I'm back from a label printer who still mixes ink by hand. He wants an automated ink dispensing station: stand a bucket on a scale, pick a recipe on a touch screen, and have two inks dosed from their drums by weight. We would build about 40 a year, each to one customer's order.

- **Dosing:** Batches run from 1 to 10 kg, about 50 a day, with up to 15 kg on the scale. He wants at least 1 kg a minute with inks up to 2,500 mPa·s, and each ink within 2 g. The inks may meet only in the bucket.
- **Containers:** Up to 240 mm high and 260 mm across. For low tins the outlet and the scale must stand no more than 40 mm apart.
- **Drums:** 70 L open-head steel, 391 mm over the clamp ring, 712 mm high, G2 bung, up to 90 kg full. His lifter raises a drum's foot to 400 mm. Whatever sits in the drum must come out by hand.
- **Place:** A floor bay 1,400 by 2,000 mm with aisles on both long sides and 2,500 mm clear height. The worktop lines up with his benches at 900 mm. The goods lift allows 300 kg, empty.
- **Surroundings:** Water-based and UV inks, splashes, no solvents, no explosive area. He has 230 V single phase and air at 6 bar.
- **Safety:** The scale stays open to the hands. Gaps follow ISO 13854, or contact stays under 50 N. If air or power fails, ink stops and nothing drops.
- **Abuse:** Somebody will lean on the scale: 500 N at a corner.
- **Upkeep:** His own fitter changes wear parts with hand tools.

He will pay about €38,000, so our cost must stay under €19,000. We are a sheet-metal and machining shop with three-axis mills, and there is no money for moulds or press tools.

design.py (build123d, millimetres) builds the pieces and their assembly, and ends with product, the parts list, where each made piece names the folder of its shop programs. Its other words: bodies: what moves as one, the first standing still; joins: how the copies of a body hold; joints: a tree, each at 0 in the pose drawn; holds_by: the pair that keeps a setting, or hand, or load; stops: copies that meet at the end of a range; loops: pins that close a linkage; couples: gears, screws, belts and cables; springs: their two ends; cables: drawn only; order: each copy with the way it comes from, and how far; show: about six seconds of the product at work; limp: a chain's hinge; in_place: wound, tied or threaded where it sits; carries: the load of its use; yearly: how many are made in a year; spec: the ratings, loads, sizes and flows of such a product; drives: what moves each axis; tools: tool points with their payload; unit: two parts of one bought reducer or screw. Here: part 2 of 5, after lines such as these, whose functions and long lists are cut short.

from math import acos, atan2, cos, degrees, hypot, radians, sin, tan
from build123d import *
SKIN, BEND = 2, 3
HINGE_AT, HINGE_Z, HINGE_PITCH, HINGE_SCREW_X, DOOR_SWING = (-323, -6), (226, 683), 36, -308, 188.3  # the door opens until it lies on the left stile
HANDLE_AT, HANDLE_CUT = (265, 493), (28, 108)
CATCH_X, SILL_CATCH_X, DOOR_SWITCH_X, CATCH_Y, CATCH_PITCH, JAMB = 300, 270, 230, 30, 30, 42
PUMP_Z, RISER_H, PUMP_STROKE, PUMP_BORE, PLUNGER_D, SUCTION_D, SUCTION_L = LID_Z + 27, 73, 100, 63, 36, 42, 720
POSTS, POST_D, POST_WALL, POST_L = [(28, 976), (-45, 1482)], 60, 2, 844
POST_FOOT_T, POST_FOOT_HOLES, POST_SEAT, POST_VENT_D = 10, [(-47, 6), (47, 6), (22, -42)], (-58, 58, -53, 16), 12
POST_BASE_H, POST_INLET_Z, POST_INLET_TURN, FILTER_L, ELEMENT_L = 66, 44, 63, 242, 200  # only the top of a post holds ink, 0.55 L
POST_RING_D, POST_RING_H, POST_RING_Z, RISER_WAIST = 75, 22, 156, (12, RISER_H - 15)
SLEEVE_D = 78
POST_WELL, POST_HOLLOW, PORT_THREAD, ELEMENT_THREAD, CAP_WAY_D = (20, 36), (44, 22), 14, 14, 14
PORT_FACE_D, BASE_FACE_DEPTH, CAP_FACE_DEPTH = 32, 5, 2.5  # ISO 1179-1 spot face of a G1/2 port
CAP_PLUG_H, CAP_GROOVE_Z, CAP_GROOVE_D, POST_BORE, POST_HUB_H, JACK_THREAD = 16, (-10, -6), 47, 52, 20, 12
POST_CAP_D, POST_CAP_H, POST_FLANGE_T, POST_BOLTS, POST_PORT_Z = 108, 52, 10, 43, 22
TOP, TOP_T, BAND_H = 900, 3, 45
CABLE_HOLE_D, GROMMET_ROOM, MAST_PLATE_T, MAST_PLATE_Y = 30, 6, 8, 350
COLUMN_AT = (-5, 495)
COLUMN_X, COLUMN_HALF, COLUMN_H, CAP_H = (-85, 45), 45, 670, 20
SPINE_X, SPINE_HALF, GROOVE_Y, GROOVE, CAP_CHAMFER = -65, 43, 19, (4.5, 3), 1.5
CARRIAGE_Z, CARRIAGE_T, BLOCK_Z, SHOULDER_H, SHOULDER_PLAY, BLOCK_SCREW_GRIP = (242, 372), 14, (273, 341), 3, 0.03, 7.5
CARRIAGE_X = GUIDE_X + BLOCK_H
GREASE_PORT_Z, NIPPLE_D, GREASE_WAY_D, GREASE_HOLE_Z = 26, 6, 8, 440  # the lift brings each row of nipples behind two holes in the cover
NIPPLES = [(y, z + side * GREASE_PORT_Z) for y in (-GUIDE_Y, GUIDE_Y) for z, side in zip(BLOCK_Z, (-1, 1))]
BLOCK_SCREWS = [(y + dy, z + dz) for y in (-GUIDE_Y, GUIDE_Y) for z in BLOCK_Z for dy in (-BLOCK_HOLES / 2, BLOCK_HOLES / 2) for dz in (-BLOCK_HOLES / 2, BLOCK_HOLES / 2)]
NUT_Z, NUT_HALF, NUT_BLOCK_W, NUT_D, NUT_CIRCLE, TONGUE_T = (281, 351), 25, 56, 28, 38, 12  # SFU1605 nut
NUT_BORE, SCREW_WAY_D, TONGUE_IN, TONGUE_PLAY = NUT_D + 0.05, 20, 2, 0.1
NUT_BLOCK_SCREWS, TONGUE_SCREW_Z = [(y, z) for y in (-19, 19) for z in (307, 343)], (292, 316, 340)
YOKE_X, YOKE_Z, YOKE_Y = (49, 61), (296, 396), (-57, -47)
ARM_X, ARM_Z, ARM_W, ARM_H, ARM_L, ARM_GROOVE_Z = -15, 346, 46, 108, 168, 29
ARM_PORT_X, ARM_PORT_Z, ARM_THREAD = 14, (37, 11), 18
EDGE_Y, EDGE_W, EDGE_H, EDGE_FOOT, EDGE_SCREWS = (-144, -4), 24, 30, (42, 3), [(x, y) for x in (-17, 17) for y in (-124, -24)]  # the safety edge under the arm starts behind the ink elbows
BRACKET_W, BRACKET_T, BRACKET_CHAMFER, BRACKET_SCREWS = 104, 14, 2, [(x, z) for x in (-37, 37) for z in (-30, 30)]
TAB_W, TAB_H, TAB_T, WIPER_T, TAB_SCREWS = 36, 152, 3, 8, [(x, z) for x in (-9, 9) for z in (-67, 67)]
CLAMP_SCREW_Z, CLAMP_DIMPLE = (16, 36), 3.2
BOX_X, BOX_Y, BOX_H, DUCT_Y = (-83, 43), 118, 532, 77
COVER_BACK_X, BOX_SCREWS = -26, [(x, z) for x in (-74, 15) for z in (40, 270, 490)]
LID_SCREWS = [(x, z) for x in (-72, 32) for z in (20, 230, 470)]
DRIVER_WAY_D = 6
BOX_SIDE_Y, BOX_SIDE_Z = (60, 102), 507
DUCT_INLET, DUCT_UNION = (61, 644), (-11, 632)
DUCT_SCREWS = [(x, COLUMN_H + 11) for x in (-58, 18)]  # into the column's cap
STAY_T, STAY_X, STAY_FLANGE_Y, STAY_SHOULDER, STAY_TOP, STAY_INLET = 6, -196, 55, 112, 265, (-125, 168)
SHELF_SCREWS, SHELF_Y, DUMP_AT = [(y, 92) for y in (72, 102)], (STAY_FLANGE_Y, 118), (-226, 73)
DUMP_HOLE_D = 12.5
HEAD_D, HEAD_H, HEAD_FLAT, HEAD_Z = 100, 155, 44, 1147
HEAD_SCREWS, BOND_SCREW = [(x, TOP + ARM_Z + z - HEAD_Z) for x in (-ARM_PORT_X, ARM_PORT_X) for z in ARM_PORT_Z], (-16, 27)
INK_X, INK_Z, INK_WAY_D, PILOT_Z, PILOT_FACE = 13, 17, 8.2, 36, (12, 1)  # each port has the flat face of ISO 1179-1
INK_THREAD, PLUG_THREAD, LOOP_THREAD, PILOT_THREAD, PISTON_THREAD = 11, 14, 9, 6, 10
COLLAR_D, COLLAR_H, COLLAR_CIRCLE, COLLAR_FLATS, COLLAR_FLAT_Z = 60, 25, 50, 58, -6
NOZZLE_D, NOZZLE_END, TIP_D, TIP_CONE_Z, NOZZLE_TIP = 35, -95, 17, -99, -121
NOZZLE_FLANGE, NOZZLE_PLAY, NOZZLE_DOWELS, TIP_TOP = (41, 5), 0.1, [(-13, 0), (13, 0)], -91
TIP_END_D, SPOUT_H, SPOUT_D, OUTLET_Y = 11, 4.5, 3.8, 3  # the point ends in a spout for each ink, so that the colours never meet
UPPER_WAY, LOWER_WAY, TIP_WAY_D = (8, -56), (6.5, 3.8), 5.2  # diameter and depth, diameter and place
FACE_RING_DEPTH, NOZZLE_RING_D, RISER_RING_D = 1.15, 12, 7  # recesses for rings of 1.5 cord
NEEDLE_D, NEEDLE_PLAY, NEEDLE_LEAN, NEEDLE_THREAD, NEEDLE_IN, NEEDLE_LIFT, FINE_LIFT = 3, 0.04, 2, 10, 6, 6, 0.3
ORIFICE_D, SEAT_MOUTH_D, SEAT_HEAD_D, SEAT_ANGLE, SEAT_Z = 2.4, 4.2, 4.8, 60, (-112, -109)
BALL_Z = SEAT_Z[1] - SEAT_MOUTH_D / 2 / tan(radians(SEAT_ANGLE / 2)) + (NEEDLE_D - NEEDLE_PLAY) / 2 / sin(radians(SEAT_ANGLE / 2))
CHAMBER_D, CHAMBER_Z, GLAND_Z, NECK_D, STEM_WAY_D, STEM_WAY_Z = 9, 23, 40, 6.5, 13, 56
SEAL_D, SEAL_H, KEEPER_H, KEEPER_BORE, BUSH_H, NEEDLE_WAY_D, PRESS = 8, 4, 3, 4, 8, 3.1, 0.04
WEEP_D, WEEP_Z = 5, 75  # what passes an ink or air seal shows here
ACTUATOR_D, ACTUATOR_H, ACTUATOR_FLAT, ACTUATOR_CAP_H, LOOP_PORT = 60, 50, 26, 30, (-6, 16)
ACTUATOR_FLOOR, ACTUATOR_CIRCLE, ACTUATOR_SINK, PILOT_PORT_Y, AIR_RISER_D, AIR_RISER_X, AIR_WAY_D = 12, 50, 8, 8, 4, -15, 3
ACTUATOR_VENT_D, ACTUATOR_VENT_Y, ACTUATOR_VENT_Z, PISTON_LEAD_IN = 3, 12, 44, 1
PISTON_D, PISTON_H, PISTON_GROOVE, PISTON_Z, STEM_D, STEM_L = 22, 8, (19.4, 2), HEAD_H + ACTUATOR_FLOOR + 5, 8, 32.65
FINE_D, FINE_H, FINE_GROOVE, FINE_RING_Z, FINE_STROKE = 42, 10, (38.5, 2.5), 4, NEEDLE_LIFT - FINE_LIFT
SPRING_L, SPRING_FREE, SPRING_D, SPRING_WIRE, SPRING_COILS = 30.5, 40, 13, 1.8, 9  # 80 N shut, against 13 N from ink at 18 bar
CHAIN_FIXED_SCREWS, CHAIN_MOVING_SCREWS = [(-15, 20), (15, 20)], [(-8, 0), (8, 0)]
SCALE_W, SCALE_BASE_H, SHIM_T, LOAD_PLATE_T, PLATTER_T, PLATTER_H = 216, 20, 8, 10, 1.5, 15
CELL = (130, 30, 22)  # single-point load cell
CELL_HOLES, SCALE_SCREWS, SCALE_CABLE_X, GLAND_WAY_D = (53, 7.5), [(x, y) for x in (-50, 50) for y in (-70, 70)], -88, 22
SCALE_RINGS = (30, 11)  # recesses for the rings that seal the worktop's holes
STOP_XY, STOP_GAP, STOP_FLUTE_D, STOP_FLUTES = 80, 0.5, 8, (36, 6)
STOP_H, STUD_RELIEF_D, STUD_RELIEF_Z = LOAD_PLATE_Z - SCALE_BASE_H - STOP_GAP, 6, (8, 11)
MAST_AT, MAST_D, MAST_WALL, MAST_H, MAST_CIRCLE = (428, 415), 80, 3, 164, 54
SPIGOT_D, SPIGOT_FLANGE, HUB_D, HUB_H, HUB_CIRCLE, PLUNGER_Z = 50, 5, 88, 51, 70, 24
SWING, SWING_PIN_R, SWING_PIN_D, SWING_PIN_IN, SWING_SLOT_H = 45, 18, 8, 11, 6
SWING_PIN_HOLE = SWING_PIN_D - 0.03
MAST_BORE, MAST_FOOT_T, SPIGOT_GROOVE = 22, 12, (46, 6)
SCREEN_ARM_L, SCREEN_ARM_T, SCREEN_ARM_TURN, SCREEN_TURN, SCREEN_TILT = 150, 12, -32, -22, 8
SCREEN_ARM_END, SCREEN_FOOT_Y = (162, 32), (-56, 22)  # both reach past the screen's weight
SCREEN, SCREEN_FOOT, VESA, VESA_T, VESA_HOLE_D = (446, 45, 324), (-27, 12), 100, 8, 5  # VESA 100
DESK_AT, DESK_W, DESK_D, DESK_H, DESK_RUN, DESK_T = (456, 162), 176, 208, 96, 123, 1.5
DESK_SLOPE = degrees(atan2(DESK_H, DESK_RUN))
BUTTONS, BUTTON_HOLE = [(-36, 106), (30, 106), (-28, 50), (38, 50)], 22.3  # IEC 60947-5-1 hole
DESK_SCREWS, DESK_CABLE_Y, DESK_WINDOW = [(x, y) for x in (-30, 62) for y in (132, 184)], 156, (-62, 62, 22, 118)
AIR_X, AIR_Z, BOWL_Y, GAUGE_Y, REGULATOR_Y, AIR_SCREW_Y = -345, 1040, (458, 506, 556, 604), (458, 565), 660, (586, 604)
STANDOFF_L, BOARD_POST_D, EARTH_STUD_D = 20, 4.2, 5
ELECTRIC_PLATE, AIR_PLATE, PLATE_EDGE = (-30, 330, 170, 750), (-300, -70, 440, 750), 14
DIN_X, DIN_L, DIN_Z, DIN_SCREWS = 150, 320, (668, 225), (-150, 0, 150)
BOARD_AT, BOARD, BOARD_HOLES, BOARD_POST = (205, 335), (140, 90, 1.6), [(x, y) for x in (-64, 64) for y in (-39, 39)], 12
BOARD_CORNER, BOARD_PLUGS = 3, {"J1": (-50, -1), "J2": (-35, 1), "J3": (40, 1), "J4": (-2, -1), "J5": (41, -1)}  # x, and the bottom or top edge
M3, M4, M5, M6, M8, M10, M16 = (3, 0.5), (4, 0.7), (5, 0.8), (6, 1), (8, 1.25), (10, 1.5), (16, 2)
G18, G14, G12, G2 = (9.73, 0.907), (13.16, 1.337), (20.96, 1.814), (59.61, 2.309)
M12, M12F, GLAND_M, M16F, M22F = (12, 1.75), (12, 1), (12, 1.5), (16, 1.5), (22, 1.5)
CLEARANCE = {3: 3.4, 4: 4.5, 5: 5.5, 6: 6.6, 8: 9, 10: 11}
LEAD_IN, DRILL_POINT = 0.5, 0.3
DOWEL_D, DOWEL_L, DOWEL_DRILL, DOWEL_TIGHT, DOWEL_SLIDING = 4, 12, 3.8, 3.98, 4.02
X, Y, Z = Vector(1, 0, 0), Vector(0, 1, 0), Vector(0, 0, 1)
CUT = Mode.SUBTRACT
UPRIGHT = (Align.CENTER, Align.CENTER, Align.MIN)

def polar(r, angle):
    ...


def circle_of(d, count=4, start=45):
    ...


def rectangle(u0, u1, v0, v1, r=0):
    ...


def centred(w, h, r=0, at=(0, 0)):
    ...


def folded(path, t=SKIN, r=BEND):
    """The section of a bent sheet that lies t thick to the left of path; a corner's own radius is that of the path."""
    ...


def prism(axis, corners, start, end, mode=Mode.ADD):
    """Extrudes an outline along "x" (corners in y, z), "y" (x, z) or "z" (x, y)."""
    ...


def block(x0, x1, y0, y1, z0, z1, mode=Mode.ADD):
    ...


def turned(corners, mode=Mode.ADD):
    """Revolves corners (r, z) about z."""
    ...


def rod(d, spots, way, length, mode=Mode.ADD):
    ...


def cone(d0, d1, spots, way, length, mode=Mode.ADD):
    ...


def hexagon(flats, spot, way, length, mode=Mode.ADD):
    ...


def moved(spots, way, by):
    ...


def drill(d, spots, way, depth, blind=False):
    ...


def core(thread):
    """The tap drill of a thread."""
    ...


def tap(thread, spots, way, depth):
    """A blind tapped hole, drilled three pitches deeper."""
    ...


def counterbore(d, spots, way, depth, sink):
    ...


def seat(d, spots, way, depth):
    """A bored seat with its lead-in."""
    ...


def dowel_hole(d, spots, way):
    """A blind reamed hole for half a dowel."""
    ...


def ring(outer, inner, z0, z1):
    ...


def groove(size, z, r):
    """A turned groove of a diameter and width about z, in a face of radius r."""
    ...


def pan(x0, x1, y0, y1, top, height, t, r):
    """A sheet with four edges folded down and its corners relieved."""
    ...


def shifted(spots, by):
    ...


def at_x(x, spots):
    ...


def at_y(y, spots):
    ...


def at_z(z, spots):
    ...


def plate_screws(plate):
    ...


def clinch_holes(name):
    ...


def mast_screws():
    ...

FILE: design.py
def make_strip_clamp():
    with BuildPart() as clamp:
        prism("y", [(0, 2), (0, 72), (-8, 72), (-24, 46), (-24, 2)], -22, 22)
        counterbore(5, [(-24, 0, z) for z in CLAMP_SCREW_Z], X, 24, 7)
        drill(CLAMP_DIMPLE, at_y(-22, [(-5, 8), (-19, 8), (-5, 64)]), Y, 3, blind=True)
    return clamp.part


def make_carriage():  # the nut block lies between two shoulders, which take the head's moment
    front, half = CARRIAGE_X + CARRIAGE_T, (NUT_BLOCK_W + SHOULDER_PLAY) / 2
    with BuildPart() as plate:
        prism("x", rectangle(1 - SPINE_HALF, SPINE_HALF - 1, *CARRIAGE_Z, 3), CARRIAGE_X, front + SHOULDER_H)
        block(front, front + SHOULDER_H, -half, half, *CARRIAGE_Z, CUT)
        counterbore(4, at_x(front + SHOULDER_H, BLOCK_SCREWS), -X, CARRIAGE_T + SHOULDER_H, CARRIAGE_T + SHOULDER_H - BLOCK_SCREW_GRIP)
        drill(M5[0], at_x(front, NUT_BLOCK_SCREWS), -X, CARRIAGE_T)
        drill(NIPPLE_D - PRESS / 2, at_x(front, NIPPLES), -X, CARRIAGE_T)
    return plate.part


def nut_holes():
    return [polar(NUT_CIRCLE / 2, side + turn) for side in (90, 270) for turn in (-45, 0, 45)]


def make_nut_block():
    z0, z1 = NUT_Z
    end, half, n, w = YOKE_X[0] + TONGUE_IN, TONGUE_T / 2, NUT_HALF, NUT_BLOCK_W / 2
    with BuildPart() as housing:
        prism("z", [(-n, -w), (n, -w), (n, -half, 8.5), (end, -half), (end, half), (n, half, 8.5), (n, w), (-n, w)], z0, z1)
        seat(NUT_BORE, [(0, 0, z0)], Z, 36)
        drill(SCREW_WAY_D, [(0, 0, z0)], Z, z1 - z0)
        tap(M5, at_z(z0, nut_holes()), Z, 12)
        drill(CLEARANCE[5], at_x(n, NUT_BLOCK_SCREWS), -X, 2 * n)
        tap(M6, [(end, 0, z) for z in TONGUE_SCREW_Z], -X, 17)
    return housing.part


def make_yoke_side():  # over the slot it is no taller than the tongue
    x0, x1 = YOKE_X
    with BuildPart() as plate:
        prism("x", [(YOKE_Y[1], YOKE_Z[0]), (-18, NUT_Z[0], 6), (20, NUT_Z[0], 6), (20, NUT_Z[1], 6), (-15, NUT_Z[1], 8.5), (-15, YOKE_Z[1], 6), (YOKE_Y[1], YOKE_Z[1])], x0, x1)
        block(x0, x0 + TONGUE_IN, -(TONGUE_T + TONGUE_PLAY) / 2, (TONGUE_T + TONGUE_PLAY) / 2, *NUT_Z, CUT)
        drill(GREASE_WAY_D, at_x(x1, NIPPLES[1:2]), -X, x1 - x0)
        drill(CLEARANCE[6], [(x1, 0, z) for z in TONGUE_SCREW_Z], -X, x1 - x0)
        tap(M6, [((x0 + x1) / 2, YOKE_Y[1], ARM_Z + z) for z in (-36, 0, 36)], Y, 17)
    return plate.part


def make_yoke_plate():
    (y0, y1), (z0, z1) = YOKE_Y, YOKE_Z
    left, a, b = ARM_X - BRACKET_W / 2 + 4, ARM_X - TAB_W / 2, ARM_X + TAB_W / 2
    low, high = ARM_Z - TAB_H / 2, ARM_Z + TAB_H / 2
    with BuildPart() as plate:
        prism("y", [(left, z0), (a, z0, 5.5), (a, low, 6), (b, low, 6), (b, z0, 5.5), (YOKE_X[1], z0), (YOKE_X[1], z1), (b, z1, 5.5), (b, high, 6), (a, high, 6), (a, z1, 5.5), (left, z1)], y0, y1)
        block(left, YOKE_X[1], y0 + TAB_T, y1, low, z0, CUT)
        block(left, YOKE_X[1], y0 + TAB_T, y1, z1, high, CUT)
        drill(M8[0], at_y(y0, shifted(BRACKET_SCREWS, (ARM_X, ARM_Z))), Y, y1 - y0)
        drill(CLEARANCE[3], at_y(y0, shifted(TAB_SCREWS, (ARM_X, ARM_Z))), Y, TAB_T)
        drill(CLEARANCE[6], [(sum(YOKE_X) / 2, y0, ARM_Z + z) for z in (-36, 0, 36)], Y, y1 - y0)
    return plate.part


def make_wiper():  # runs 1 mm off the cover, and bears on it if the tab is pushed
    with BuildPart() as pad:
        prism("y", centred(TAB_W - 2, 16, 5), 0, WIPER_T)
        drill(M3[0], [(x, 0, 0) for x, z in TAB_SCREWS[::2]], Y, WIPER_T)
    return pad.part


def arm_ports(heights):
    return [(x, z) for x in (-ARM_PORT_X, ARM_PORT_X) for z in heights]


def slide_screws():
    return arm_ports([-z for z in ARM_PORT_Z])


def make_arm_bracket():
    with BuildPart() as plate:
        prism("y", centred(BRACKET_W, ARM_H, 6), 0, BRACKET_T)
        chamfer(plate.edges().group_by(Axis.Y)[0], BRACKET_CHAMFER)
        drill(CLEARANCE[8], at_y(0, BRACKET_SCREWS), Y, BRACKET_T)
        counterbore(6, at_y(BRACKET_T, arm_ports((-ARM_PORT_Z[0], ARM_PORT_Z[0]))), -Y, BRACKET_T, 6.5)
    return plate.part


def arm_section():
    """The extrusion's outline, its hollow and its screw ports."""
    w, h = ARM_W / 2, ARM_H / 2
    side = [(w, -h, 3)] + [corner for z in (-ARM_GROOVE_Z, ARM_GROOVE_Z) for corner in ((w, z - 6), (w - 4, z - 4), (w - 4, z + 4), (w, z + 6))] + [(w, h, 3)]
    hollow = [(8, -h + 7, 3), (8, h - 7, 3), (-8, h - 7, 3), (-8, -h + 7, 3)]
    return side + [(-u, -v, *r) for u, v, *r in side], hollow, arm_ports((-ARM_PORT_Z[0], -ARM_PORT_Z[1], *ARM_PORT_Z))


def make_arm():
    skin, hollow, ports = arm_section()
    with BuildPart() as arm:
        prism("y", skin, -ARM_L, 0)
        prism("y", hollow, -ARM_L, 0, CUT)
        drill(M6[0] - M6[1], at_y(0, ports), -Y, ARM_L)
        drill(M6[0], at_y(0, arm_ports((-ARM_PORT_Z[0], ARM_PORT_Z[0]))), -Y, ARM_THREAD)
        drill(M6[0], at_y(-ARM_L, slide_screws()), Y, ARM_THREAD)
        tap(M4, at_z(-ARM_H / 2, EDGE_SCREWS), Z, 8)
    return arm.part


def make_rear_box():
    x0, x1 = BOX_X
    with BuildPart() as channel:
        prism("z", folded([(x0 + 20, BOX_Y), (x0, BOX_Y), (x0, COLUMN_HALF), (x1, COLUMN_HALF), (x1, BOX_Y), (x1 - 20, BOX_Y)], r=SKIN), 1, BOX_H)
        drill(CLEARANCE[4], at_y(COLUMN_HALF, BOX_SCREWS), Y, SKIN)
        drill(CLEARANCE[4], [(x0, y, BOX_SIDE_Z) for y in BOX_SIDE_Y], X, x1 - x0)
        drill(DRIVER_WAY_D, at_y(BOX_Y, BOX_SCREWS[:3]), -Y, SKIN)
        clinch_holes("Rear box")
    return channel.part


def make_box_lid():
    back, top = BOX_Y + SKIN, BOX_H + SKIN + 3
    with BuildPart() as lid:
        prism("x", folded([(back, 1), (back, top), (DUCT_Y + 1, top)], r=SKIN), *BOX_X)
        drill(CLEARANCE[4], at_y(BOX_Y, LID_SCREWS), Y, SKIN)
    return lid.part


def make_hose_duct():
    x0, x1 = BOX_X[0] + SKIN, BOX_X[1] - SKIN
    with BuildPart() as duct:
        prism("z", folded([(x1, COLUMN_HALF + 4.5), (x1, DUCT_Y), (x0, DUCT_Y), (x0, COLUMN_HALF + 4.5)], r=SKIN), BOX_SIDE_Z - 9, COLUMN_H - 4)
        prism("x", folded([(DUCT_Y, COLUMN_H - 10), (DUCT_Y, COLUMN_H), (COLUMN_HALF + SKIN, COLUMN_H), (COLUMN_HALF + SKIN, COLUMN_H + CAP_H - 2)], r=SKIN), x0 + 6, x1 - 6)
        drill(CLEARANCE[4], at_y(COLUMN_HALF, DUCT_SCREWS), Y, SKIN)
        drill(16.5, at_x(x0, [DUCT_INLET]), X, SKIN)
        drill(16.5, at_y(DUCT_Y, [DUCT_UNION]), -Y, SKIN)
        clinch_holes("Hose duct")
    return duct.part


def make_stay():
    front, back, bend_end = BOX_Y + SKIN, BOX_Y + SKIN + STAY_T, STAY_X + 3 * STAY_T
    with BuildPart() as plate:
        prism("z", folded([(bend_end, back), (STAY_X, back), (STAY_X, STAY_FLANGE_Y)], STAY_T, STAY_T), -20, STAY_SHOULDER)
        prism("y", [(bend_end, -20), (BOX_X[1], -20), (BOX_X[1], STAY_TOP), (-105, STAY_TOP), (bend_end + 4, STAY_SHOULDER), (bend_end, STAY_SHOULDER)], front, back)
        drill(CLEARANCE[4], at_y(front, [p for p in LID_SCREWS if p[1] < STAY_TOP]), Y, STAY_T)
        drill(16.5, at_y(front, [STAY_INLET]), Y, STAY_T)
        drill(CLEARANCE[6], at_x(STAY_X, SHELF_SCREWS), X, STAY_T)
    return plate.part


def make_air_shelf():
    face, top = AIR_X + 25 + STAY_T - COLUMN_AT[0], STAY_SHOULDER + 6
    with BuildPart() as shelf:
        prism("y", folded([(STAY_X, top - 40), (STAY_X, top), (face, top), (face, top + 44)], STAY_T, STAY_T), *SHELF_Y)
        drill(CLEARANCE[6], at_x(STAY_X, SHELF_SCREWS), -X, STAY_T)
        drill(CLEARANCE[5], [(face, y - COLUMN_AT[1], AIR_Z - TOP + 6) for y in AIR_SCREW_Y], -X, STAY_T)
        drill(DUMP_HOLE_D, at_z(top, [DUMP_AT]), -Z, STAY_T)
    return shelf.part


# Dispense head

def make_head_blank():
    with BuildPart() as blank:
        Cylinder(HEAD_D / 2, HEAD_H, align=UPRIGHT)
    return blank.part


def on_needle(side, z, base=0):
    """The point at height z on the axis of the front (side -1) or rear needle, in a piece that stands at height base."""
    return Vector(0, side * (OUTLET_Y + (base + z - BALL_Z) * tan(radians(NEEDLE_LEAN))), z)


def needle_way(side):
    return Z.rotate(Axis.X, -side * NEEDLE_LEAN)


def actuator_holes(start):
    """Two opposite places round the actuator: its screws from 135 degrees, its dowels from 45."""
    return circle_of(ACTUATOR_CIRCLE, 2, start)


def make_head_body():
    r = HEAD_D / 2
    with BuildPart() as body:
        add(make_head_blank())
        for y0, y1 in ((-r, -HEAD_FLAT), (HEAD_FLAT, r)):
            block(-r, r, y0, y1, 0, HEAD_H, CUT)
        for side in (-1, 1):  # each ink comes in at the back and crosses to its own needle
            up, gallery = needle_way(side), on_needle(-side, INK_Z).Y
            drill(CHAMBER_D, [on_needle(side, CHAMBER_Z)], -up, CHAMBER_Z + 1)
            drill(SEAL_D, [on_needle(side, GLAND_Z)], -up, GLAND_Z)
            drill(NECK_D, [on_needle(side, STEM_WAY_Z)], -up, STEM_WAY_Z)
            drill(STEM_WAY_D, [on_needle(side, HEAD_H + 1)], -up, HEAD_H + 1 - STEM_WAY_Z, blind=True)
            drill(WEEP_D, [on_needle(side, WEEP_Z)], X, r)
            tap(G14, [(side * INK_X, HEAD_FLAT, INK_Z)], -Y, INK_THREAD)
            drill(INK_WAY_D, [(side * INK_X, HEAD_FLAT, INK_Z)], -Y, HEAD_FLAT - gallery + 2, blind=True)
            drill(G18[0], [(side * r, gallery, INK_Z)], -X * side, PLUG_THREAD)
            drill(core(G18), [(side * r, gallery, INK_Z)], -X * side, r - 1, blind=True)
        counterbore(6, at_y(-HEAD_FLAT, HEAD_SCREWS), Y, 2 * HEAD_FLAT, 4)
        tap(M5, at_y(-HEAD_FLAT, [BOND_SCREW]), Y, 10)
        tap(M4, at_z(0, circle_of(COLLAR_CIRCLE)), Z, 8)
        tap(M4, at_z(HEAD_H, actuator_holes(135)), -Z, 10)
        dowel_hole(DOWEL_TIGHT, at_z(0, NOZZLE_DOWELS), Z)
        dowel_hole(DOWEL_TIGHT, at_z(HEAD_H, actuator_holes(45)), -Z)
        # the air of the fine stop comes in on the right, and leaves at the front for the blue loop
        drill(G18[0], [(INK_X, -HEAD_FLAT, PILOT_Z)], Y, LOOP_THREAD)
        drill(core(G18), [(INK_X, -HEAD_FLAT, PILOT_Z)], Y, HEAD_FLAT + 3, blind=True)
        drill(PILOT_FACE[0], [(r, 0, PILOT_Z)], -X, PILOT_FACE[1])
        drill(M5[0], [(r - PILOT_FACE[1], 0, PILOT_Z)], -X, PILOT_THREAD)
        drill(core(M5), [(r, 0, PILOT_Z)], -X, r - INK_X)
    return body.part


def make_guide_bush():
    with BuildPart() as bush:
        ring(SEAL_D - PRESS, NEEDLE_WAY_D, 0, BUSH_H)
        chamfer(bush.edges().filter_by(GeomType.CIRCLE).group_by(SortBy.RADIUS)[-1].sort_by(Axis.Z)[0], LEAD_IN)
    return bush.part


def make_seal_keeper():  # keeps a rod seal in its seat, on the side of the pressure
    with BuildPart() as keeper:
        ring(SEAL_D + PRESS, KEEPER_BORE, 0, KEEPER_H)
        chamfer(keeper.edges().filter_by(GeomType.CIRCLE).group_by(SortBy.RADIUS)[-1], LEAD_IN)
    return keeper.part


def needle_length():
    """From the middle of the ball end to the top."""
    return (on_needle(1, PISTON_Z) - on_needle(1, BALL_Z)).length + NEEDLE_IN


def make_needle():
    r, thread, end = (NEEDLE_D - NEEDLE_PLAY) / 2, M3[0] / 2, needle_length()
    with BuildPart() as needle:
        turned([(0, -r), (r, -r, r), (r, end - NEEDLE_THREAD), (thread, end - NEEDLE_THREAD), (thread, end - 0.4), (thread - 0.4, end), (0, end)])
    return needle.part


def make_piston():  # it is set on the needle's thread to give the fine lift, and locked by a nut
    r, c, stem = PISTON_D / 2 - 0.04, LEAD_IN, STEM_D / 2
    with BuildPart() as piston:
        turned([(0, 0), (r - c, 0), (r, c), (r, PISTON_H - c), (r - c, PISTON_H), (stem, PISTON_H), (stem, STEM_L - 1.5), (1.5, STEM_L), (0, STEM_L)])
        groove(PISTON_GROOVE, PISTON_H / 2, r)
        tap(M3, [(0, 0, 0)], Z, PISTON_THREAD)
    return piston.part


def make_needle_spring():
    with BuildPart() as spring:
        ring(SPRING_D, SPRING_D - 2 * SPRING_WIRE, 0, SPRING_L)
    return spring.part


def make_fine_stop():  # both springs bear on it and return it
    r, c = FINE_D / 2 - 0.04, LEAD_IN
    with BuildPart() as stop:
        turned([(0, 0), (r - 0.2, 0), (r, 0.2), (r, FINE_H - c), (r - c, FINE_H), (0, FINE_H)])
        groove(FINE_GROOVE, FINE_RING_Z, r)
    return stop.part


def actuator_outline(height):
    Cylinder(ACTUATOR_D / 2, height, align=UPRIGHT)
    for x0, x1 in ((-ACTUATOR_D, -ACTUATOR_FLAT), (ACTUATOR_FLAT, ACTUATOR_D)):
        block(x0, x1, -ACTUATOR_D, ACTUATOR_D, 0, height, CUT)


def air_riser():
    """The ends of the drilling from the ring under the cap to the loop's port."""
    return Vector(*actuator_holes(45)[1], ACTUATOR_H - FACE_RING_DEPTH), Vector(AIR_RISER_X, *LOOP_PORT)


def pilot_ports():
    return [(ACTUATOR_FLAT, side * PILOT_PORT_Y, ACTUATOR_FLOOR + 2.5) for side in (-1, 1)]


def actuator_vents():
    return [Vector(0, side * ACTUATOR_VENT_Y, ACTUATOR_VENT_Z) for side in (-1, 1)]


def make_actuator():
    top, bottom = air_riser()
    with BuildPart() as actuator:
        actuator_outline(ACTUATOR_H)
        for side in (-1, 1):  # the floor backs each air seal, 0.07 off the needle
            up, floor = needle_way(side), on_needle(side, ACTUATOR_FLOOR, HEAD_H)
            drill(PISTON_D, [floor], up, ACTUATOR_H)
            cone(PISTON_D, PISTON_D + 4 * PISTON_LEAD_IN, moved([on_needle(side, ACTUATOR_H, HEAD_H)], up, -PISTON_LEAD_IN), up, 2 * PISTON_LEAD_IN, CUT)
            drill(SEAL_D, [floor], -up, KEEPER_H + SEAL_H)
            drill(NEEDLE_WAY_D, [floor], -up, ACTUATOR_FLOOR + 1)
        drill(CLEARANCE[4], at_z(0, actuator_holes(135)), Z, ACTUATOR_H)
        dowel_hole(DOWEL_SLIDING, at_z(0, actuator_holes(45)), Z)
        drill(M5[0], pilot_ports(), -X, PILOT_THREAD)
        drill(core(M5), pilot_ports(), -X, ACTUATOR_FLAT - 5)
        drill(ACTUATOR_VENT_D, actuator_vents(), X, ACTUATOR_FLAT)
        tap(G18, at_x(-ACTUATOR_FLAT, [LOOP_PORT]), X, LOOP_THREAD)
        drill(RISER_RING_D, [top], Z, FACE_RING_DEPTH)
        drill(AIR_RISER_D, [bottom], (top - bottom).normalized(), (top - bottom).length + 1)
    return actuator.part


def cap_air_way():
    """The ends of the slanting hole from the top corner of the fine stop's bore to the riser."""
    corner, rise = FINE_STROKE + FINE_H, (ACTUATOR_CIRCLE - FINE_D) / 2
    return Vector(*polar(FINE_D / 2, 225), corner), Vector(*actuator_holes(45)[1], corner + rise)


def make_actuator_cap():
    corner, end = cap_air_way()
    with BuildPart() as cap:
        actuator_outline(ACTUATOR_CAP_H)
        seat(FINE_D, [(0, 0, 0)], Z, corner.Z)
        drill(AIR_WAY_D, [(end.X, end.Y, 0)], Z, end.Z + 2, blind=True)
        drill(AIR_WAY_D, [end], (corner - end).normalized(), (corner - end).length + AIR_WAY_D)
        counterbore(4, at_z(ACTUATOR_CAP_H, actuator_holes(135)), -Z, ACTUATOR_CAP_H, ACTUATOR_SINK)
        tap(M4, at_z(ACTUATOR_CAP_H, CHAIN_MOVING_SCREWS), -Z, 9)
    return cap.part


def make_collar_blank():
    r, bore, room = COLLAR_D / 2, (NOZZLE_D + NOZZLE_PLAY) / 2, (NOZZLE_FLANGE[0] + NOZZLE_PLAY) / 2
    with BuildPart() as blank:
        turned([(room, 0), (r - LEAD_IN, 0), (r, -LEAD_IN), (r, 3 - COLLAR_H), (r - 1, 2 - COLLAR_H), (20, 2 - COLLAR_H), (19, -COLLAR_H), (bore, -COLLAR_H), (bore, -NOZZLE_FLANGE[1]), (room, -NOZZLE_FLANGE[1])])
    return blank.part


def make_collar():
    with BuildPart() as collar:
        add(make_collar_blank())
        with Locations((0, 0, COLLAR_FLAT_Z)), PolarLocations(COLLAR_FLATS / 2, 8, 22.5):
            Box(COLLAR_D, COLLAR_D, COLLAR_H, align=(Align.MIN, Align.CENTER, Align.MAX), mode=CUT)
        counterbore(4, at_z(2 - COLLAR_H, circle_of(COLLAR_CIRCLE)), Z, COLLAR_H, 4)
    return collar.part


def nozzle_rings():
    return [on_needle(side, 0) for side in (-1, 1)]


def make_nozzle_blank():
    r, z, flange, socket = NOZZLE_D / 2, -COLLAR_H, NOZZLE_FLANGE[0] / 2, (TIP_D + NOZZLE_PLAY) / 2
    with BuildPart() as blank:
        turned([(0, 0), (flange - LEAD_IN, 0), (flange, -LEAD_IN), (flange, -NOZZLE_FLANGE[1]), (r, -NOZZLE_FLANGE[1]), (r, z - 5), (14, z - 8), (14, z - 14), (11.5, z - 18), (11.5, z - 45), (10.5, z - 46),
                (10.5, NOZZLE_END + 1), (9.5, NOZZLE_END), (socket, NOZZLE_END), (socket, TIP_TOP), (0, TIP_TOP)])
    return blank.part

def make_nozzle():
    """It has a straight way for each ink and its needle, and comes off with the collar."""
    with BuildPart() as nozzle:
        add(make_nozzle_blank())
        for side in (-1, 1):
            drill(UPPER_WAY[0], [on_needle(side, 1)], -needle_way(side), 1 - UPPER_WAY[1], blind=True)
            drill(LOWER_WAY[0], [(0, side * LOWER_WAY[1], TIP_TOP)], Z, UPPER_WAY[1] + 2 - TIP_TOP, blind=True)
        drill(NOZZLE_RING_D, nozzle_rings(), -Z, FACE_RING_DEPTH)
        dowel_hole(DOWEL_SLIDING, at_z(0, NOZZLE_DOWELS), -Z)
    return nozzle.part


def make_nozzle_tip():
    r, end, outlets = TIP_D / 2, NOZZLE_TIP + SPOUT_H, [(0, -OUTLET_Y), (0, OUTLET_Y)]
    with BuildPart() as tip:
        turned([(0, end), (TIP_END_D / 2, end), (r, TIP_CONE_Z), (r, TIP_TOP - LEAD_IN), (r - LEAD_IN, TIP_TOP), (0, TIP_TOP)])
        drill(TIP_WAY_D, at_z(TIP_TOP, outlets), -Z, TIP_TOP - SEAT_Z[0])
        drill(SPOUT_D, at_z(end, outlets), Z, SEAT_Z[0] - end)
    return tip.part


def make_valve_seat():
    bore, spout, head, mouth_r = ORIFICE_D / 2, (SPOUT_D + PRESS) / 2, SEAT_HEAD_D / 2, SEAT_MOUTH_D / 2
    with BuildPart() as insert:
        turned([(bore, NOZZLE_TIP), (bore + 0.5, NOZZLE_TIP), (spout, NOZZLE_TIP + SPOUT_H), (spout, SEAT_Z[0]), (head, SEAT_Z[0]), (head, SEAT_Z[1]), (mouth_r, SEAT_Z[1]),
                (bore, SEAT_Z[1] - (mouth_r - bore) / tan(radians(SEAT_ANGLE / 2)))])
    return insert.part


# Scale

def cell_screws(side):
    return [(side * CELL_HOLES[0], y) for y in (-CELL_HOLES[1], CELL_HOLES[1])]


def scale_stops():
    return [(x, y) for x in (-STOP_XY, STOP_XY) for y in (-STOP_XY, STOP_XY)]


def make_scale_base():
    with BuildPart() as base:
        prism("z", centred(SCALE_W, SCALE_W, 5), 0, SCALE_BASE_H)
        counterbore(6, at_z(0, cell_screws(-1)), Z, SCALE_BASE_H, 7)
        tap(M6, at_z(0, SCALE_SCREWS), Z, 13)
        drill(M8[0], at_z(0, scale_stops()), Z, SCALE_BASE_H)
        drill(GLAND_M[0], [(SCALE_CABLE_X, 0, 0)], Z, SCALE_BASE_H)
        drill(SCALE_RINGS[0], [(SCALE_CABLE_X, 0, 0)], Z, FACE_RING_DEPTH)
        drill(SCALE_RINGS[1], at_z(0, SCALE_SCREWS), Z, FACE_RING_DEPTH)
    return base.part


def make_cell_shim():
    with BuildPart() as shim:
        prism("z", centred(24, CELL[1] + 6, 2), 0, SHIM_T)
        drill(CLEARANCE[6], at_z(0, cell_screws(0)), Z, SHIM_T)
    return shim.part


def make_load_plate():
    side = SCALE_W - 2 * PLATTER_T - 4
    with BuildPart() as plate:
        prism("z", centred(side, side, 6), 0, LOAD_PLATE_T)
        counterbore(6, at_z(LOAD_PLATE_T, cell_screws(1)), -Z, LOAD_PLATE_T, 6.5)
    return plate.part


def make_platter():
    with BuildPart() as platter:
        pan(-SCALE_W / 2, SCALE_W / 2, -SCALE_W / 2, SCALE_W / 2, PLATTER_T, PLATTER_H, PLATTER_T, PLATTER_T)
    return platter.part


def stop_stud():
    """The M8 stud under an overload stop, from the base's top face."""
    return [(0, -12), (3.2, -12), (4, -11.2), (4, STUD_RELIEF_Z[0]), *[(STUD_RELIEF_D / 2, z) for z in STUD_RELIEF_Z]]


def make_stop_blank():
    with BuildPart() as blank:
        turned([*stop_stud(), (11, STUD_RELIEF_Z[1]), (11, 15), (15, 16), (16, 17), (16, STOP_H - 4), (15, STOP_H - 3), (6, STOP_H - 3), (6, STOP_H), (0, STOP_H)])
    return blank.part


def make_overload_stop():
    with BuildPart() as stop:
        add(make_stop_blank())
        drill(STOP_FLUTE_D, at_z(STOP_H, circle_of(*STOP_FLUTES, 0)), -Z, STOP_H - STUD_RELIEF_Z[1])
    return stop.part


def make_corner_post():
    with BuildPart() as post:
        turned([*stop_stud(), (8.5, STUD_RELIEF_Z[1]), (9, STUD_RELIEF_Z[1] + LEAD_IN), (9, STOP_H - 1), (8, STOP_H), (0, STOP_H)])
    return post.part


# Screen mast and button desk

def make_mast_tube():
    with BuildPart() as tube:
        ring(MAST_D, MAST_D - 2 * MAST_WALL, 0, MAST_H)
    return tube.part


def make_mast_foot():
    with BuildPart() as plug:
        ring(MAST_D - 2 * MAST_WALL - 0.4, CABLE_HOLE_D + GROMMET_ROOM, 0, MAST_FOOT_T)
        drill(M6[0], at_z(0, mast_screws()), Z, MAST_FOOT_T)
    return plug.part


def make_mast_spigot():
    plug, r, bore, top = MAST_D / 2 - MAST_WALL - 0.2, SPIGOT_D / 2 - 0.1, MAST_BORE / 2, SPIGOT_FLANGE + HUB_H - 1
    with BuildPart() as spigot:
        turned([(bore, -10), (plug - 1, -10), (plug, -9), (plug, 0), (MAST_D / 2, 0), (MAST_D / 2, SPIGOT_FLANGE), (r, SPIGOT_FLANGE), (r, top - 1), (r - 1, top), (bore, top)])
        groove(SPIGOT_GROOVE, SPIGOT_FLANGE + PLUNGER_Z, r)
        drill(SWING_PIN_HOLE, [(SWING_PIN_R, 0, top)], -Z, SWING_PIN_IN + 1.5)
        drill(SWING_PIN_D - 0.2, [(SWING_PIN_R, 0, top)], -Z, SWING_PIN_IN + 2, blind=True)
    return spigot.part


def make_screen_hub():
    with BuildPart() as hub:
        ring(HUB_D, SPIGOT_D, 0, HUB_H)
        chamfer(hub.edges().filter_by(GeomType.CIRCLE), 1)
        tap(M5, at_z(HUB_H, circle_of(HUB_CIRCLE)), -Z, 15)
        drill(M8[0], [(0, HUB_D / 2, PLUNGER_Z)], -Y, HUB_D / 2 - SPIGOT_D / 2 + 1)
    return hub.part


def make_screen_arm():
    end, end_r = SCREEN_ARM_END
    with BuildPart() as arm:
        with BuildSketch():
            Circle(HUB_D / 2)
            with Locations((end, 0)):
                Circle(end_r)
            dx, dy = polar(1, degrees(acos((HUB_D / 2 - end_r) / end)))
            Polygon(*[(x + r * dx, side * r * dy) for x, r, side in ((0, HUB_D / 2, -1), (end, end_r, -1), (end, end_r, 1), (0, HUB_D / 2, 1))], align=None)
        extrude(amount=SCREEN_ARM_T)
        with BuildSketch():  # the stop pin's slot
            SlotArc(CenterArc((0, 0), SWING_PIN_R, -SWING + 0.6, 2 * SWING - 1.2), SWING_PIN_D + 0.4)
        extrude(amount=SWING_SLOT_H, mode=CUT)
        drill(MAST_BORE, [(0, 0, 0)], Z, SCREEN_ARM_T)
        drill(CLEARANCE[8], [(SCREEN_ARM_L, 0, 0)], Z, SCREEN_ARM_T)
        counterbore(5, at_z(SCREEN_ARM_T, circle_of(HUB_CIRCLE)), -Z, SCREEN_ARM_T, 5.5)
    return arm.part


def screen_back():
    """The screen's back face over the foot's clamp screw: x across, z up the screen, y out of its back."""
    return Pos(0, *SCREEN_FOOT) * Rot(-SCREEN_TILT, 0, 0)


def vesa_holes():
    return [(x, SCREEN[2] / 2 + z) for x in (-VESA / 2, VESA / 2) for z in (-VESA / 2, VESA / 2)]


def make_screen_foot():
    with BuildPart() as foot:
        prism("z", rectangle(-VESA / 2 - 20, VESA / 2 + 20, *SCREEN_FOOT_Y, 8), 0, VESA_T)
        drill(M8[0], [(0, 0, 0)], Z, VESA_T)
    return foot.part


def make_screen_bracket():  # it lies on the screen's back, and stands with its rear edge on the foot
    low = (VESA_T - SCREEN_FOOT[1] + VESA_T * sin(radians(SCREEN_TILT))) / cos(radians(SCREEN_TILT))
    half, high = VESA / 2 + 14, (SCREEN[2] + VESA) / 2 + 14
    with BuildPart() as bracket:
        prism("y", [(-half, low), (half, low), (half, high, 8), (-half, high, 8)], 0, VESA_T)
        drill(VESA_HOLE_D, at_y(0, vesa_holes()), Y, VESA_T)
    return bracket.part


def on_slope(x, s):
    """A place on the desk's sloping face, s up from its foot, z outward."""
    return Rot(DESK_SLOPE, 0, 0) * Pos(x, s, 0)


def make_desk_shell():
    with BuildPart() as shell:
        prism("x", folded([(DESK_D, 0), (DESK_D, DESK_H), (DESK_RUN, DESK_H), polar(2, DESK_SLOPE)], DESK_T, 2), -DESK_W / 2, DESK_W / 2)
        drill(BUTTON_HOLE, [on_slope(*p).position for p in BUTTONS], -Z.rotate(Axis.X, DESK_SLOPE), DESK_T)
    return shell.part


def make_desk_base():
    half, back, top, edge = DESK_W / 2, DESK_D - DESK_T, DESK_H - DESK_T, 2 * SKIN
    under = lambda y: y * DESK_H / DESK_RUN - DESK_T / cos(radians(DESK_SLOPE))
    with BuildPart() as base:
        prism("y", folded([(-half, edge + 1), (-half, 0), (half, 0), (half, edge + 1)], r=SKIN), 10, back - edge - SKIN)
        prism("x", folded([(back - 12, 0), (back, 0), (back, 30)], r=SKIN), -half + 8, half - 8)
        for x in (-half, half - SKIN):
            prism("x", [(10, edge), (back, edge), (back, top, 2.5), (DESK_RUN + DESK_T * tan(radians(DESK_SLOPE / 2)), top, 2.5), (10, under(10))], x, x + SKIN)
        clinch_holes("Desk base")
        prism("z", rectangle(*DESK_WINDOW, 8), 0, SKIN, CUT)  # the buttons' nuts go in from below
        drill(CABLE_HOLE_D + GROMMET_ROOM, [(0, DESK_CABLE_Y, 0)], Z, SKIN)
    return base.part


# Filter posts

def make_post_foot():
    with BuildPart() as foot:
        prism("z", [(-57, -2, 6), (15, -52, 6), (32, -52, 6), (57, -2, 6), (57, 16, 6), (16, 34, 20), (-16, 34, 20), (-57, 16, 6)], 0, POST_FOOT_T)
        drill(CLEARANCE[8], at_z(0, POST_FOOT_HOLES), Z, POST_FOOT_T)
        drill(POST_VENT_D, [(0, 0, 0)], Z, POST_FOOT_T)
    return foot.part


def make_post_base():
    """The filter's floor, with the post's lower collar; the ink comes in at its lowest point, and drains there."""
    r, collar, plug, hollow = POST_D / 2, POST_RING_D / 2, POST_D / 2 - POST_WALL - 0.2, POST_HOLLOW[0] / 2
    face = [(r - BASE_FACE_DEPTH, 0, POST_INLET_Z)]
    with BuildPart() as base:
        turned([(0, POST_HOLLOW[1]), (hollow, POST_HOLLOW[1]), (hollow, -8), (plug - 1, -8), (plug, -7), (plug, 0), (collar - 1, 0), (collar, 1), (collar, POST_RING_H - 1), (collar - 1, POST_RING_H), (r, POST_RING_H),
                (r, POST_BASE_H), (plug, POST_BASE_H), (plug, POST_BASE_H + 7), (plug - 1, POST_BASE_H + 8), (0, POST_BASE_H + 8)])
        drill(POST_WELL[0], [(0, 0, POST_BASE_H + 8)], -Z, POST_BASE_H + 8 - POST_WELL[1], blind=True)
        drill(PORT_FACE_D, face, X, BASE_FACE_DEPTH)
        drill(G12[0], face, -X, PORT_THREAD)
        drill(core(G12), face, -X, r - BASE_FACE_DEPTH - 4, blind=True)
    return base.part


def post_tube(length):
    with BuildPart() as tube:
        ring(POST_D, POST_D - 2 * POST_WALL, 0, length)
    return tube.part


def make_front_post_tube():
    return post_tube(POST_L)


def make_rear_post_tube():
    return post_tube(POST_L + RISER_H)


def make_filter_tube():
    return post_tube(FILTER_L)


def make_post_ring():
    with BuildPart() as collar:
        ring(POST_RING_D, POST_D + 0.4, 0, POST_RING_H)
        chamfer(collar.edges().filter_by(GeomType.CIRCLE), 1)
    return collar.part


def make_post_sleeve():
    bore, r = POST_D / 2 + 0.2, SLEEVE_D / 2
    with BuildPart() as sleeve:
        turned([(bore, 0), (r - 1, 0), (r, 1), (r, 34), (r - 4, 44), (r - 4, 55), (r - 5, 56), (bore, 56)])
    return sleeve.part


def make_post_flange():
    r, bore, plug = POST_CAP_D / 2, POST_BORE / 2, POST_D / 2 - POST_WALL - 0.2
    with BuildPart() as flange:
        turned([(bore, -POST_HUB_H - 5), (plug - LEAD_IN, -POST_HUB_H - 5), (plug, LEAD_IN - POST_HUB_H - 5), (plug, -POST_HUB_H), (POST_D / 2, -POST_HUB_H), (POST_D / 2, 0),
                (r, 0), (r, POST_FLANGE_T - LEAD_IN), (r - LEAD_IN, POST_FLANGE_T), (bore + 1, POST_FLANGE_T), (bore, POST_FLANGE_T - 3)])
        drill(M6[0], at_z(0, circle_of(2 * POST_BOLTS)), Z, POST_FLANGE_T)
    return flange.part


def make_post_cap():
    r, plug, top = POST_CAP_D / 2, POST_BORE / 2 - 0.1, POST_CAP_H - POST_FLANGE_T
    with BuildPart() as cap:
        turned([(0, -CAP_PLUG_H), (plug - 1, -CAP_PLUG_H), (plug, 2 - CAP_PLUG_H), (plug, 0), (r, 0), (r, top, 3), (0, top)])
        turned(rectangle(CAP_GROOVE_D / 2, plug, *CAP_GROOVE_Z), CUT)
        drill(G12[0], [(0, 0, -CAP_PLUG_H)], Z, ELEMENT_THREAD)
        drill(core(G12), [(0, 0, -CAP_PLUG_H)], Z, CAP_PLUG_H + POST_PORT_Z + 4, blind=True)
        drill(PORT_FACE_D, [(0, -r, POST_PORT_Z)], Y, CAP_FACE_DEPTH)
        tap(G12, [(0, CAP_FACE_DEPTH - r, POST_PORT_Z)], Y, PORT_THREAD)
        drill(CAP_WAY_D, [(0, -r, POST_PORT_Z)], Y, r - 4)
        counterbore(6, at_z(top, circle_of(2 * POST_BOLTS)), -Z, top, 10)
        jacks = circle_of(2 * POST_BOLTS, 2, 0)  # two of the cap's screws jack it off in these threads
        counterbore(6, at_z(top, jacks), -Z, top - JACK_THREAD, 10)
        drill(M6[0], at_z(0, jacks), Z, JACK_THREAD)
    return cap.part


def make_pump_riser():
    bore = SUCTION_D / 2 + 0.25
    with BuildPart() as riser:
        turned([(bore, 0), (29, 0), (30, 1), (30, RISER_WAIST[0]), (26, RISER_WAIST[0] + 4), (26, RISER_WAIST[1] - 3), (29, RISER_WAIST[1]), (29, RISER_H - 1), (28, RISER_H), (bore, RISER_H)])
    return riser.part


# Inside the cabinet

def make_electrical_plate():
    with BuildPart() as plate:
        prism("y", rectangle(*ELECTRIC_PLATE, 4), 0, SKIN)
        drill(CLEARANCE[6], at_y(0, plate_screws(ELECTRIC_PLATE)), Y, SKIN)
        clinch_holes("Electrical plate")
        drill(BOARD_POST_D, at_y(0, shifted(BOARD_HOLES, BOARD_AT)), Y, SKIN)
    return plate.part


def make_air_plate():
    with BuildPart() as plate:
        prism("y", rectangle(*AIR_PLATE, 4), 0, SKIN)
        drill(CLEARANCE[6], at_y(0, plate_screws(AIR_PLATE)), Y, SKIN)
        clinch_holes("Air plate")
    return plate.part


def make_valve_board():
    with BuildPart() as board:
        prism("z", centred(*BOARD[:2], BOARD_CORNER), 0, BOARD[2])
        drill(3.2, at_z(0, BOARD_HOLES), Z, BOARD[2])
    return board.part


# Standard parts

def cap_screw(d, length):
    head, key = {3: (5.5, 2.5), 4: (7, 3), 5: (8.5, 4), 6: (10, 5), 8: (13, 6), 10: (16, 8)}[d]
    with BuildPart() as screw:
        turned([(0, -length), (0.4 * d, -length), (d / 2, 0.1 * d - length), (d / 2, 0), (head / 2, 0), (head / 2, 0.9 * d), (head / 2 - 0.1 * d, d), (0, d)])
        hexagon(key, (0, 0, d), -Z, 0.55 * d, CUT)
    return screw.part


def button_screw(d, length):
    head, key = {3: (5.7, 2), 4: (7.6, 2.5), 5: (9.5, 3), 6: (10.5, 4), 8: (14, 5)}[d]
    with BuildPart() as screw:
        turned([(0, -length), (0.4 * d, -length), (d / 2, 0.1 * d - length), (d / 2, 0), (head / 2, 0), (head / 2, 0.08 * d), (0.43 * head, 0.28 * d), (0.4 * d, 0.55 * d), (0, 0.55 * d)])
        hexagon(key, (0, 0, 0.55 * d), -Z, 0.33 * d, CUT)
    return screw.part


def nut(d, flats, height):
    with BuildPart() as hex_nut:
        hexagon(flats, (0, 0, 0), Z, height)
        drill(d, [(0, 0, 0)], Z, height)
    return hex_nut.part


def sleeve(outer, inner, height):
    with BuildPart() as bush:
        ring(outer, inner, 0, height)
    return bush.part


def plug(d, length):
    with BuildPart() as pin:
        Cylinder(d / 2, length, align=UPRIGHT)
    return pin.part


def o_ring(bore, cord):
    with BuildPart() as seal:
        Torus((bore + cord) / 2, cord / 2)
    return seal.part


def grommet(hole, sheet, ways=()):
    """An open grommet, or one whose membrane is pierced for each of ways."""
    r = hole / 2
    with BuildPart() as rubber:
        turned([(r - 2, -1.5), (r + 1, -1.5), (r + 1, 0), (r, 0), (r, sheet), (r + 1, sheet), (r + 1, sheet + 1.5), (r - 2, sheet + 1.5)])
        if ways:
            rod(hole - 4, [(0, 0, 0)], Z, sheet)
        for d, x, y in ways:
            drill(d, [(x, y, 0)], Z, sheet)
    return rubber.part


def make_gland():
    with BuildPart() as gland:
        turned([(0, -8), (6, -8), (6, 5.5), (8.35, 5.5), (8.35, 16), (7.95, 17), (6, 22), (0, 22)])
        hexagon(15, (0, 0, 0), Z, 3.5)
        drill(6.5, [(0, 0, -8)], Z, 30)
    return gland.part


def clinch_nut(d, shank, body, height):
    with BuildPart() as clinch:
        ring(body, d, 0, height)
        ring(shank, d, -0.9, 0)
    return clinch.part


def make_earth_lug():
    with BuildPart() as lug:
        ring(10, 5.3, 0, 1)
        block(3.5, 10, -2.5, 2.5, 0, 1)
        rod(5, [(9, 0, 2.6)], X, 8)
    return lug.part


def elbow(thread, screwed, body, reach, outlet, bore, angle=90):
    """A fitting that is screwed in along -z; its outlet leans angle from +z toward +x."""
    way, corner, flats_h = Z.rotate(Axis.Y, angle), (0, 0, reach), 9 if thread == G12 else 5
    with BuildPart() as fitting:
        rod(thread[0], [(0, 0, 0)], -Z, screwed)
        hexagon(body, (0, 0, 0), Z, flats_h)
        rod(body - 3, [(0, 0, flats_h)], Z, reach - flats_h)
        with Locations(corner):
            Sphere(body / 2, rotation=(90, 0, 0))
        rod(body - 4, [corner], way, outlet / 2)
        rod(body - 1, moved([corner], way, outlet / 2), way, outlet / 2)
        drill(bore, [corner], -Z, reach + screwed)
        drill(bore + 0.4, moved([corner], way, -0.6 * bore), way, outlet + 0.6 * bore)
    return fitting.part


# Each kind of elbow: thread, its length, body, reach, outlet, bore, angle
NEAR_INK_ELBOW, FAR_INK_ELBOW, PILOT_ELBOW = (G14, 9, 17, 16, 22, 8, 90), (G14, 9, 17, 38, 22, 8, 90), (M5, 4, 9, 10, 16, 2.5, 90)
LOOP_ELBOW, AIR_ELBOW, AIR_BEND = (G18, 7, 22, 16, 42, 5, 90), (G14, 9, 19, 18, 26, 7, 90), (G14, 9, 20, 16, 52, 8, 46)
AIR_TAIL, LOOP_LEAN = 85, 33
HOSE_ELBOW, CAP_ELBOW, STOP_VALVE = (G12, 12, 26, 26, 52, 13, 90), (G12, 12, 26, 42, 84, 13, 38), (G12, 12, 26, 42, 60, 13, 90)
STAY_ELBOW, DUCT_ELBOW, PANEL_ELBOW = (M16F, 19, 23, 26, 124, 10, 90), (M16F, 13, 20, 50, 15, 10, 90), (M16F, 12, 20, 30, 52, 8, 90)


def make_air_bend():
    way = Z.rotate(Axis.Y, AIR_BEND[6])
    knee = way * AIR_BEND[4] + Z * AIR_BEND[3]
    with BuildPart() as bend:
        add(elbow(*AIR_BEND))
        with Locations(knee):
            Sphere(11, rotation=(90, 0, 0))
        rod(19, [knee], Z, AIR_TAIL)
        drill(7, moved([knee], way, 3), -way, 16)
        drill(7.4, moved([knee], Z, -4), Z, AIR_TAIL + 4)
    return bend.part


def make_stop_valve():
    reach = STOP_VALVE[3]
    with BuildPart() as valve:
        add(elbow(*STOP_VALVE))
        rod(12, [(0, 0, reach + 10)], Z, 12)
        prism("z", rectangle(-8, 62, -8, 8, 6), reach + 22, reach + 25)
        rod(12, [(0, 10, reach)], Y, 16)  # the drain's spout
    return valve.part


def make_loop_elbow():
    with BuildPart() as fitting:
        add(elbow(*LOOP_ELBOW))
        with Locations(Rot(0, 0, LOOP_LEAN + 90)):
            with Locations((0, 14, LOOP_ELBOW[3])):
                Box(20, 20, 20)
    return fitting.part


def make_duct_union():
    with BuildPart() as union:
        rod(M16F[0], [(0, 0, 0)], -Z, 12)
        hexagon(19, (0, 0, 0), Z, 6)
        rod(18, [(0, 0, 6)], Z, 14)
        drill(12, [(0, 0, -12)], Z, 32)
    return union.part


def make_hose_ferrule():
    with BuildPart() as ferrule:
        hexagon(24, (0, 0, 0), Z, 12)
        rod(27, [(0, 0, 12)], Z, 12)
        drill(M16F[0], [(0, 0, 0)], Z, 13)
        drill(10, [(0, 0, 0)], Z, 24)
    return ferrule.part


def make_loop_ferrule():
    with BuildPart() as ferrule:
        turned([(2, -8), (2.7, -8), (2.7, 0), (7, 0), (7, 14), (9, 14), (9, 26), (6.5, 26), (6.5, 34), (8, 34), (8, 62), (7, 64), (2, 64)])
    return ferrule.part


def make_throttle():
    with BuildPart() as valve:
        rod(G18[0], [(0, 0, 0)], -Z, 7)
        hexagon(17, (0, 0, 0), Z, 6)
        rod(22, [(0, 0, 6)], Z, 14)
        rod(7, [(0, 0, 20)], Z, 42)
        rod(16, [(-36, 0, 64)], X, 62)
        rod(19, [(-9, 0, 64)], X, 20)
        drill(3, [(0, 0, 64)], -Z, 71)
        drill(5, [(26, 0, 64)], -X, 30)
    return valve.part


# Bought units of the cabinet

def make_foot_pad():
    with BuildPart() as pad:
        turned([(0, 0), (41, 0, 3), (41, 14, 3), (22, 19), (0, 19)])
    return pad.part


def make_foot_stem():
    with BuildPart() as stem:
        turned([(0, 19), (20, 19), (20, 22), (12, 44), (8, 46), (8, 98), (7, 99), (0, 99)])
    return stem.part


def make_hinge_leaf():
    with BuildPart() as leaf:
        for z in (-30, 18.1):
            rod(10, [(0, 0, z)], Z, 11.9)
            block(1, 4, 0, 8, z, z + 11.9)
        block(1, 5, 7, 32, -30, 30)
        rod(5, [(0, 0, -20)], Z, 40)
        drill(M4[0], [(1, 24, z) for z in (-HINGE_PITCH / 2, HINGE_PITCH / 2)], X, 4)
    return leaf.part


def make_hinge_wing():
    with BuildPart() as wing:
        prism("y", [(5.3, -30), (20, -30, 3), (20, 30, 3), (5.3, 30)], 1, 6)
        block(0, 6, 1, 4.5, -18, 18)
        rod(10, [(0, 0, -18)], Z, 36)
        drill(5.1, [(0, 0, -18)], Z, 36)
        drill(CLEARANCE[4], [(HINGE_SCREW_X - HINGE_AT[0], 1, z) for z in (-HINGE_PITCH / 2, HINGE_PITCH / 2)], Y, 5)
    return wing.part


def make_door_pull():
    w, h = HANDLE_CUT
    with BuildPart() as pull:
        prism("y", centred(w + 10, h + 12, 6), -3, 0)
        chamfer(pull.edges().group_by(Axis.Y)[0], 1.5)
        prism("y", centred(w - 0.4, h - 0.4, 3), 0, 17)
        prism("z", [(-w / 2 - 0.6, SKIN + 0.05), (w / 2 + 0.6, SKIN + 0.05), (w / 2 - 0.3, 7), (0.3 - w / 2, 7)], -15, 15)
        prism("y", centred(w - 4, h - 14, 3), -3, 15, CUT)
    return pull.part


def make_door_catch():
    """A block under the header, or upside down on the sill, with a nose that reaches to the door's inside."""
    with BuildPart() as unit:
        block(-22, 22, -8, 8, -20, 0)
        block(-9, 9, SKIN - CATCH_Y, -8, -20, -9)
        drill(CLEARANCE[4], [(x, 0, 0) for x in (-CATCH_PITCH / 2, CATCH_PITCH / 2)], -Z, 20)
    return unit.part


def make_door_switch():
    with BuildPart() as unit:
        block(-32, 32, -8, 10, -20, 0)
        block(-32, 32, SKIN - CATCH_Y, -8, -36, -9)
        drill(CLEARANCE[4], [(x, 0, 0) for x in (-CATCH_PITCH / 2, CATCH_PITCH / 2)], -Z, 20)
    return unit.part


# Switchgear and controls

def make_main_switch():
    with BuildPart() as switch:
        prism("z", centred(48, 52, 4), -SKIN - 52, -SKIN)
        rod(M22F[0], [(0, 0, -SKIN)], Z, SKIN + 9)
    return switch.part


def make_switch_handle():
    with BuildPart() as handle:
        turned([(11, 0), (32, 0), (32, 12, 3), (24, 12), (24, 18, 2), (0, 18), (0, 11), (11, 11)])
        prism("z", centred(12, 46, 4), 18, 34)
        drill(7, [(-6, 12, 26)], X, 12)  # for a padlock
    return handle.part


def make_din_rail():
    with BuildPart() as rail:
        prism("x", [(0, -12.5), (0, 12.5), (-6.5, 12.5), (-6.5, 17.5), (-7.5, 17.5), (-7.5, 11.5), (-1, 11.5), (-1, -11.5), (-7.5, -11.5), (-7.5, -17.5), (-6.5, -17.5), (-6.5, -12.5)], -DIN_L / 2, DIN_L / 2)
        drill(CLEARANCE[4], [(x, 0, 0) for x in DIN_SCREWS], -Y, 1)
    return rail.part


# Units on the EN 60715 rails: x, rail, width, height, depth, poles
BREAKER, SUPPLY, SAFETY, TRANSMITTER = (15, 0, 36, 85, 75, 2), (65, 0, 40, 125, 113, 4), (110, 0, 22.5, 100, 114, 4), (262, 0, 22.5, 115, 120, 4)
CONTACTORS, TERMINALS, EARTH_BAR = [(x, 0, 45, 70, 73, 4) for x in (155, 205)], (150, 1, 160, 50, 52, 20), (30, 1, 36, 50, 52, 6)


def rail_unit(x, rail, w, h, depth, poles):
    shoulder = 0.8 * depth
    with BuildPart() as unit:
        upper = [(-7.5, 17.5), (-6.5, 17.5), (-6.5, 15.5), (-4, 15.5), (-4, h / 2), (-shoulder, h / 2), (-shoulder, h / 2 - 14), (-depth, h / 2 - 14)]
        prism("x", upper + [(y, -z) for y, z in upper[::-1]], -w / 2, w / 2)
        drill(3.5, [((k + 0.5) * w / poles - w / 2, -shoulder, z) for k in range(poles) for z in (7 - h / 2, h / 2 - 7)], Y, 4)
    return unit.part


def wall_unit(w, h, depth, foot, screws, fins=0):
    """A box on a 3 mm foot plate that is screwed to a mounting plate."""
    with BuildPart() as unit:
        prism("y", centred(*foot, 3), -3, 0)
        prism("y", centred(w, h, 3), -depth, -3)
        for k in range(fins):
            x = (k + 0.5) * w / fins - w / 2
            block(x - 2, x + 2, -depth, 5 - depth, 10 - h / 2, h / 2 - 10, CUT)
        drill(CLEARANCE[4], at_y(0, screws), -Y, 3)
    return unit.part
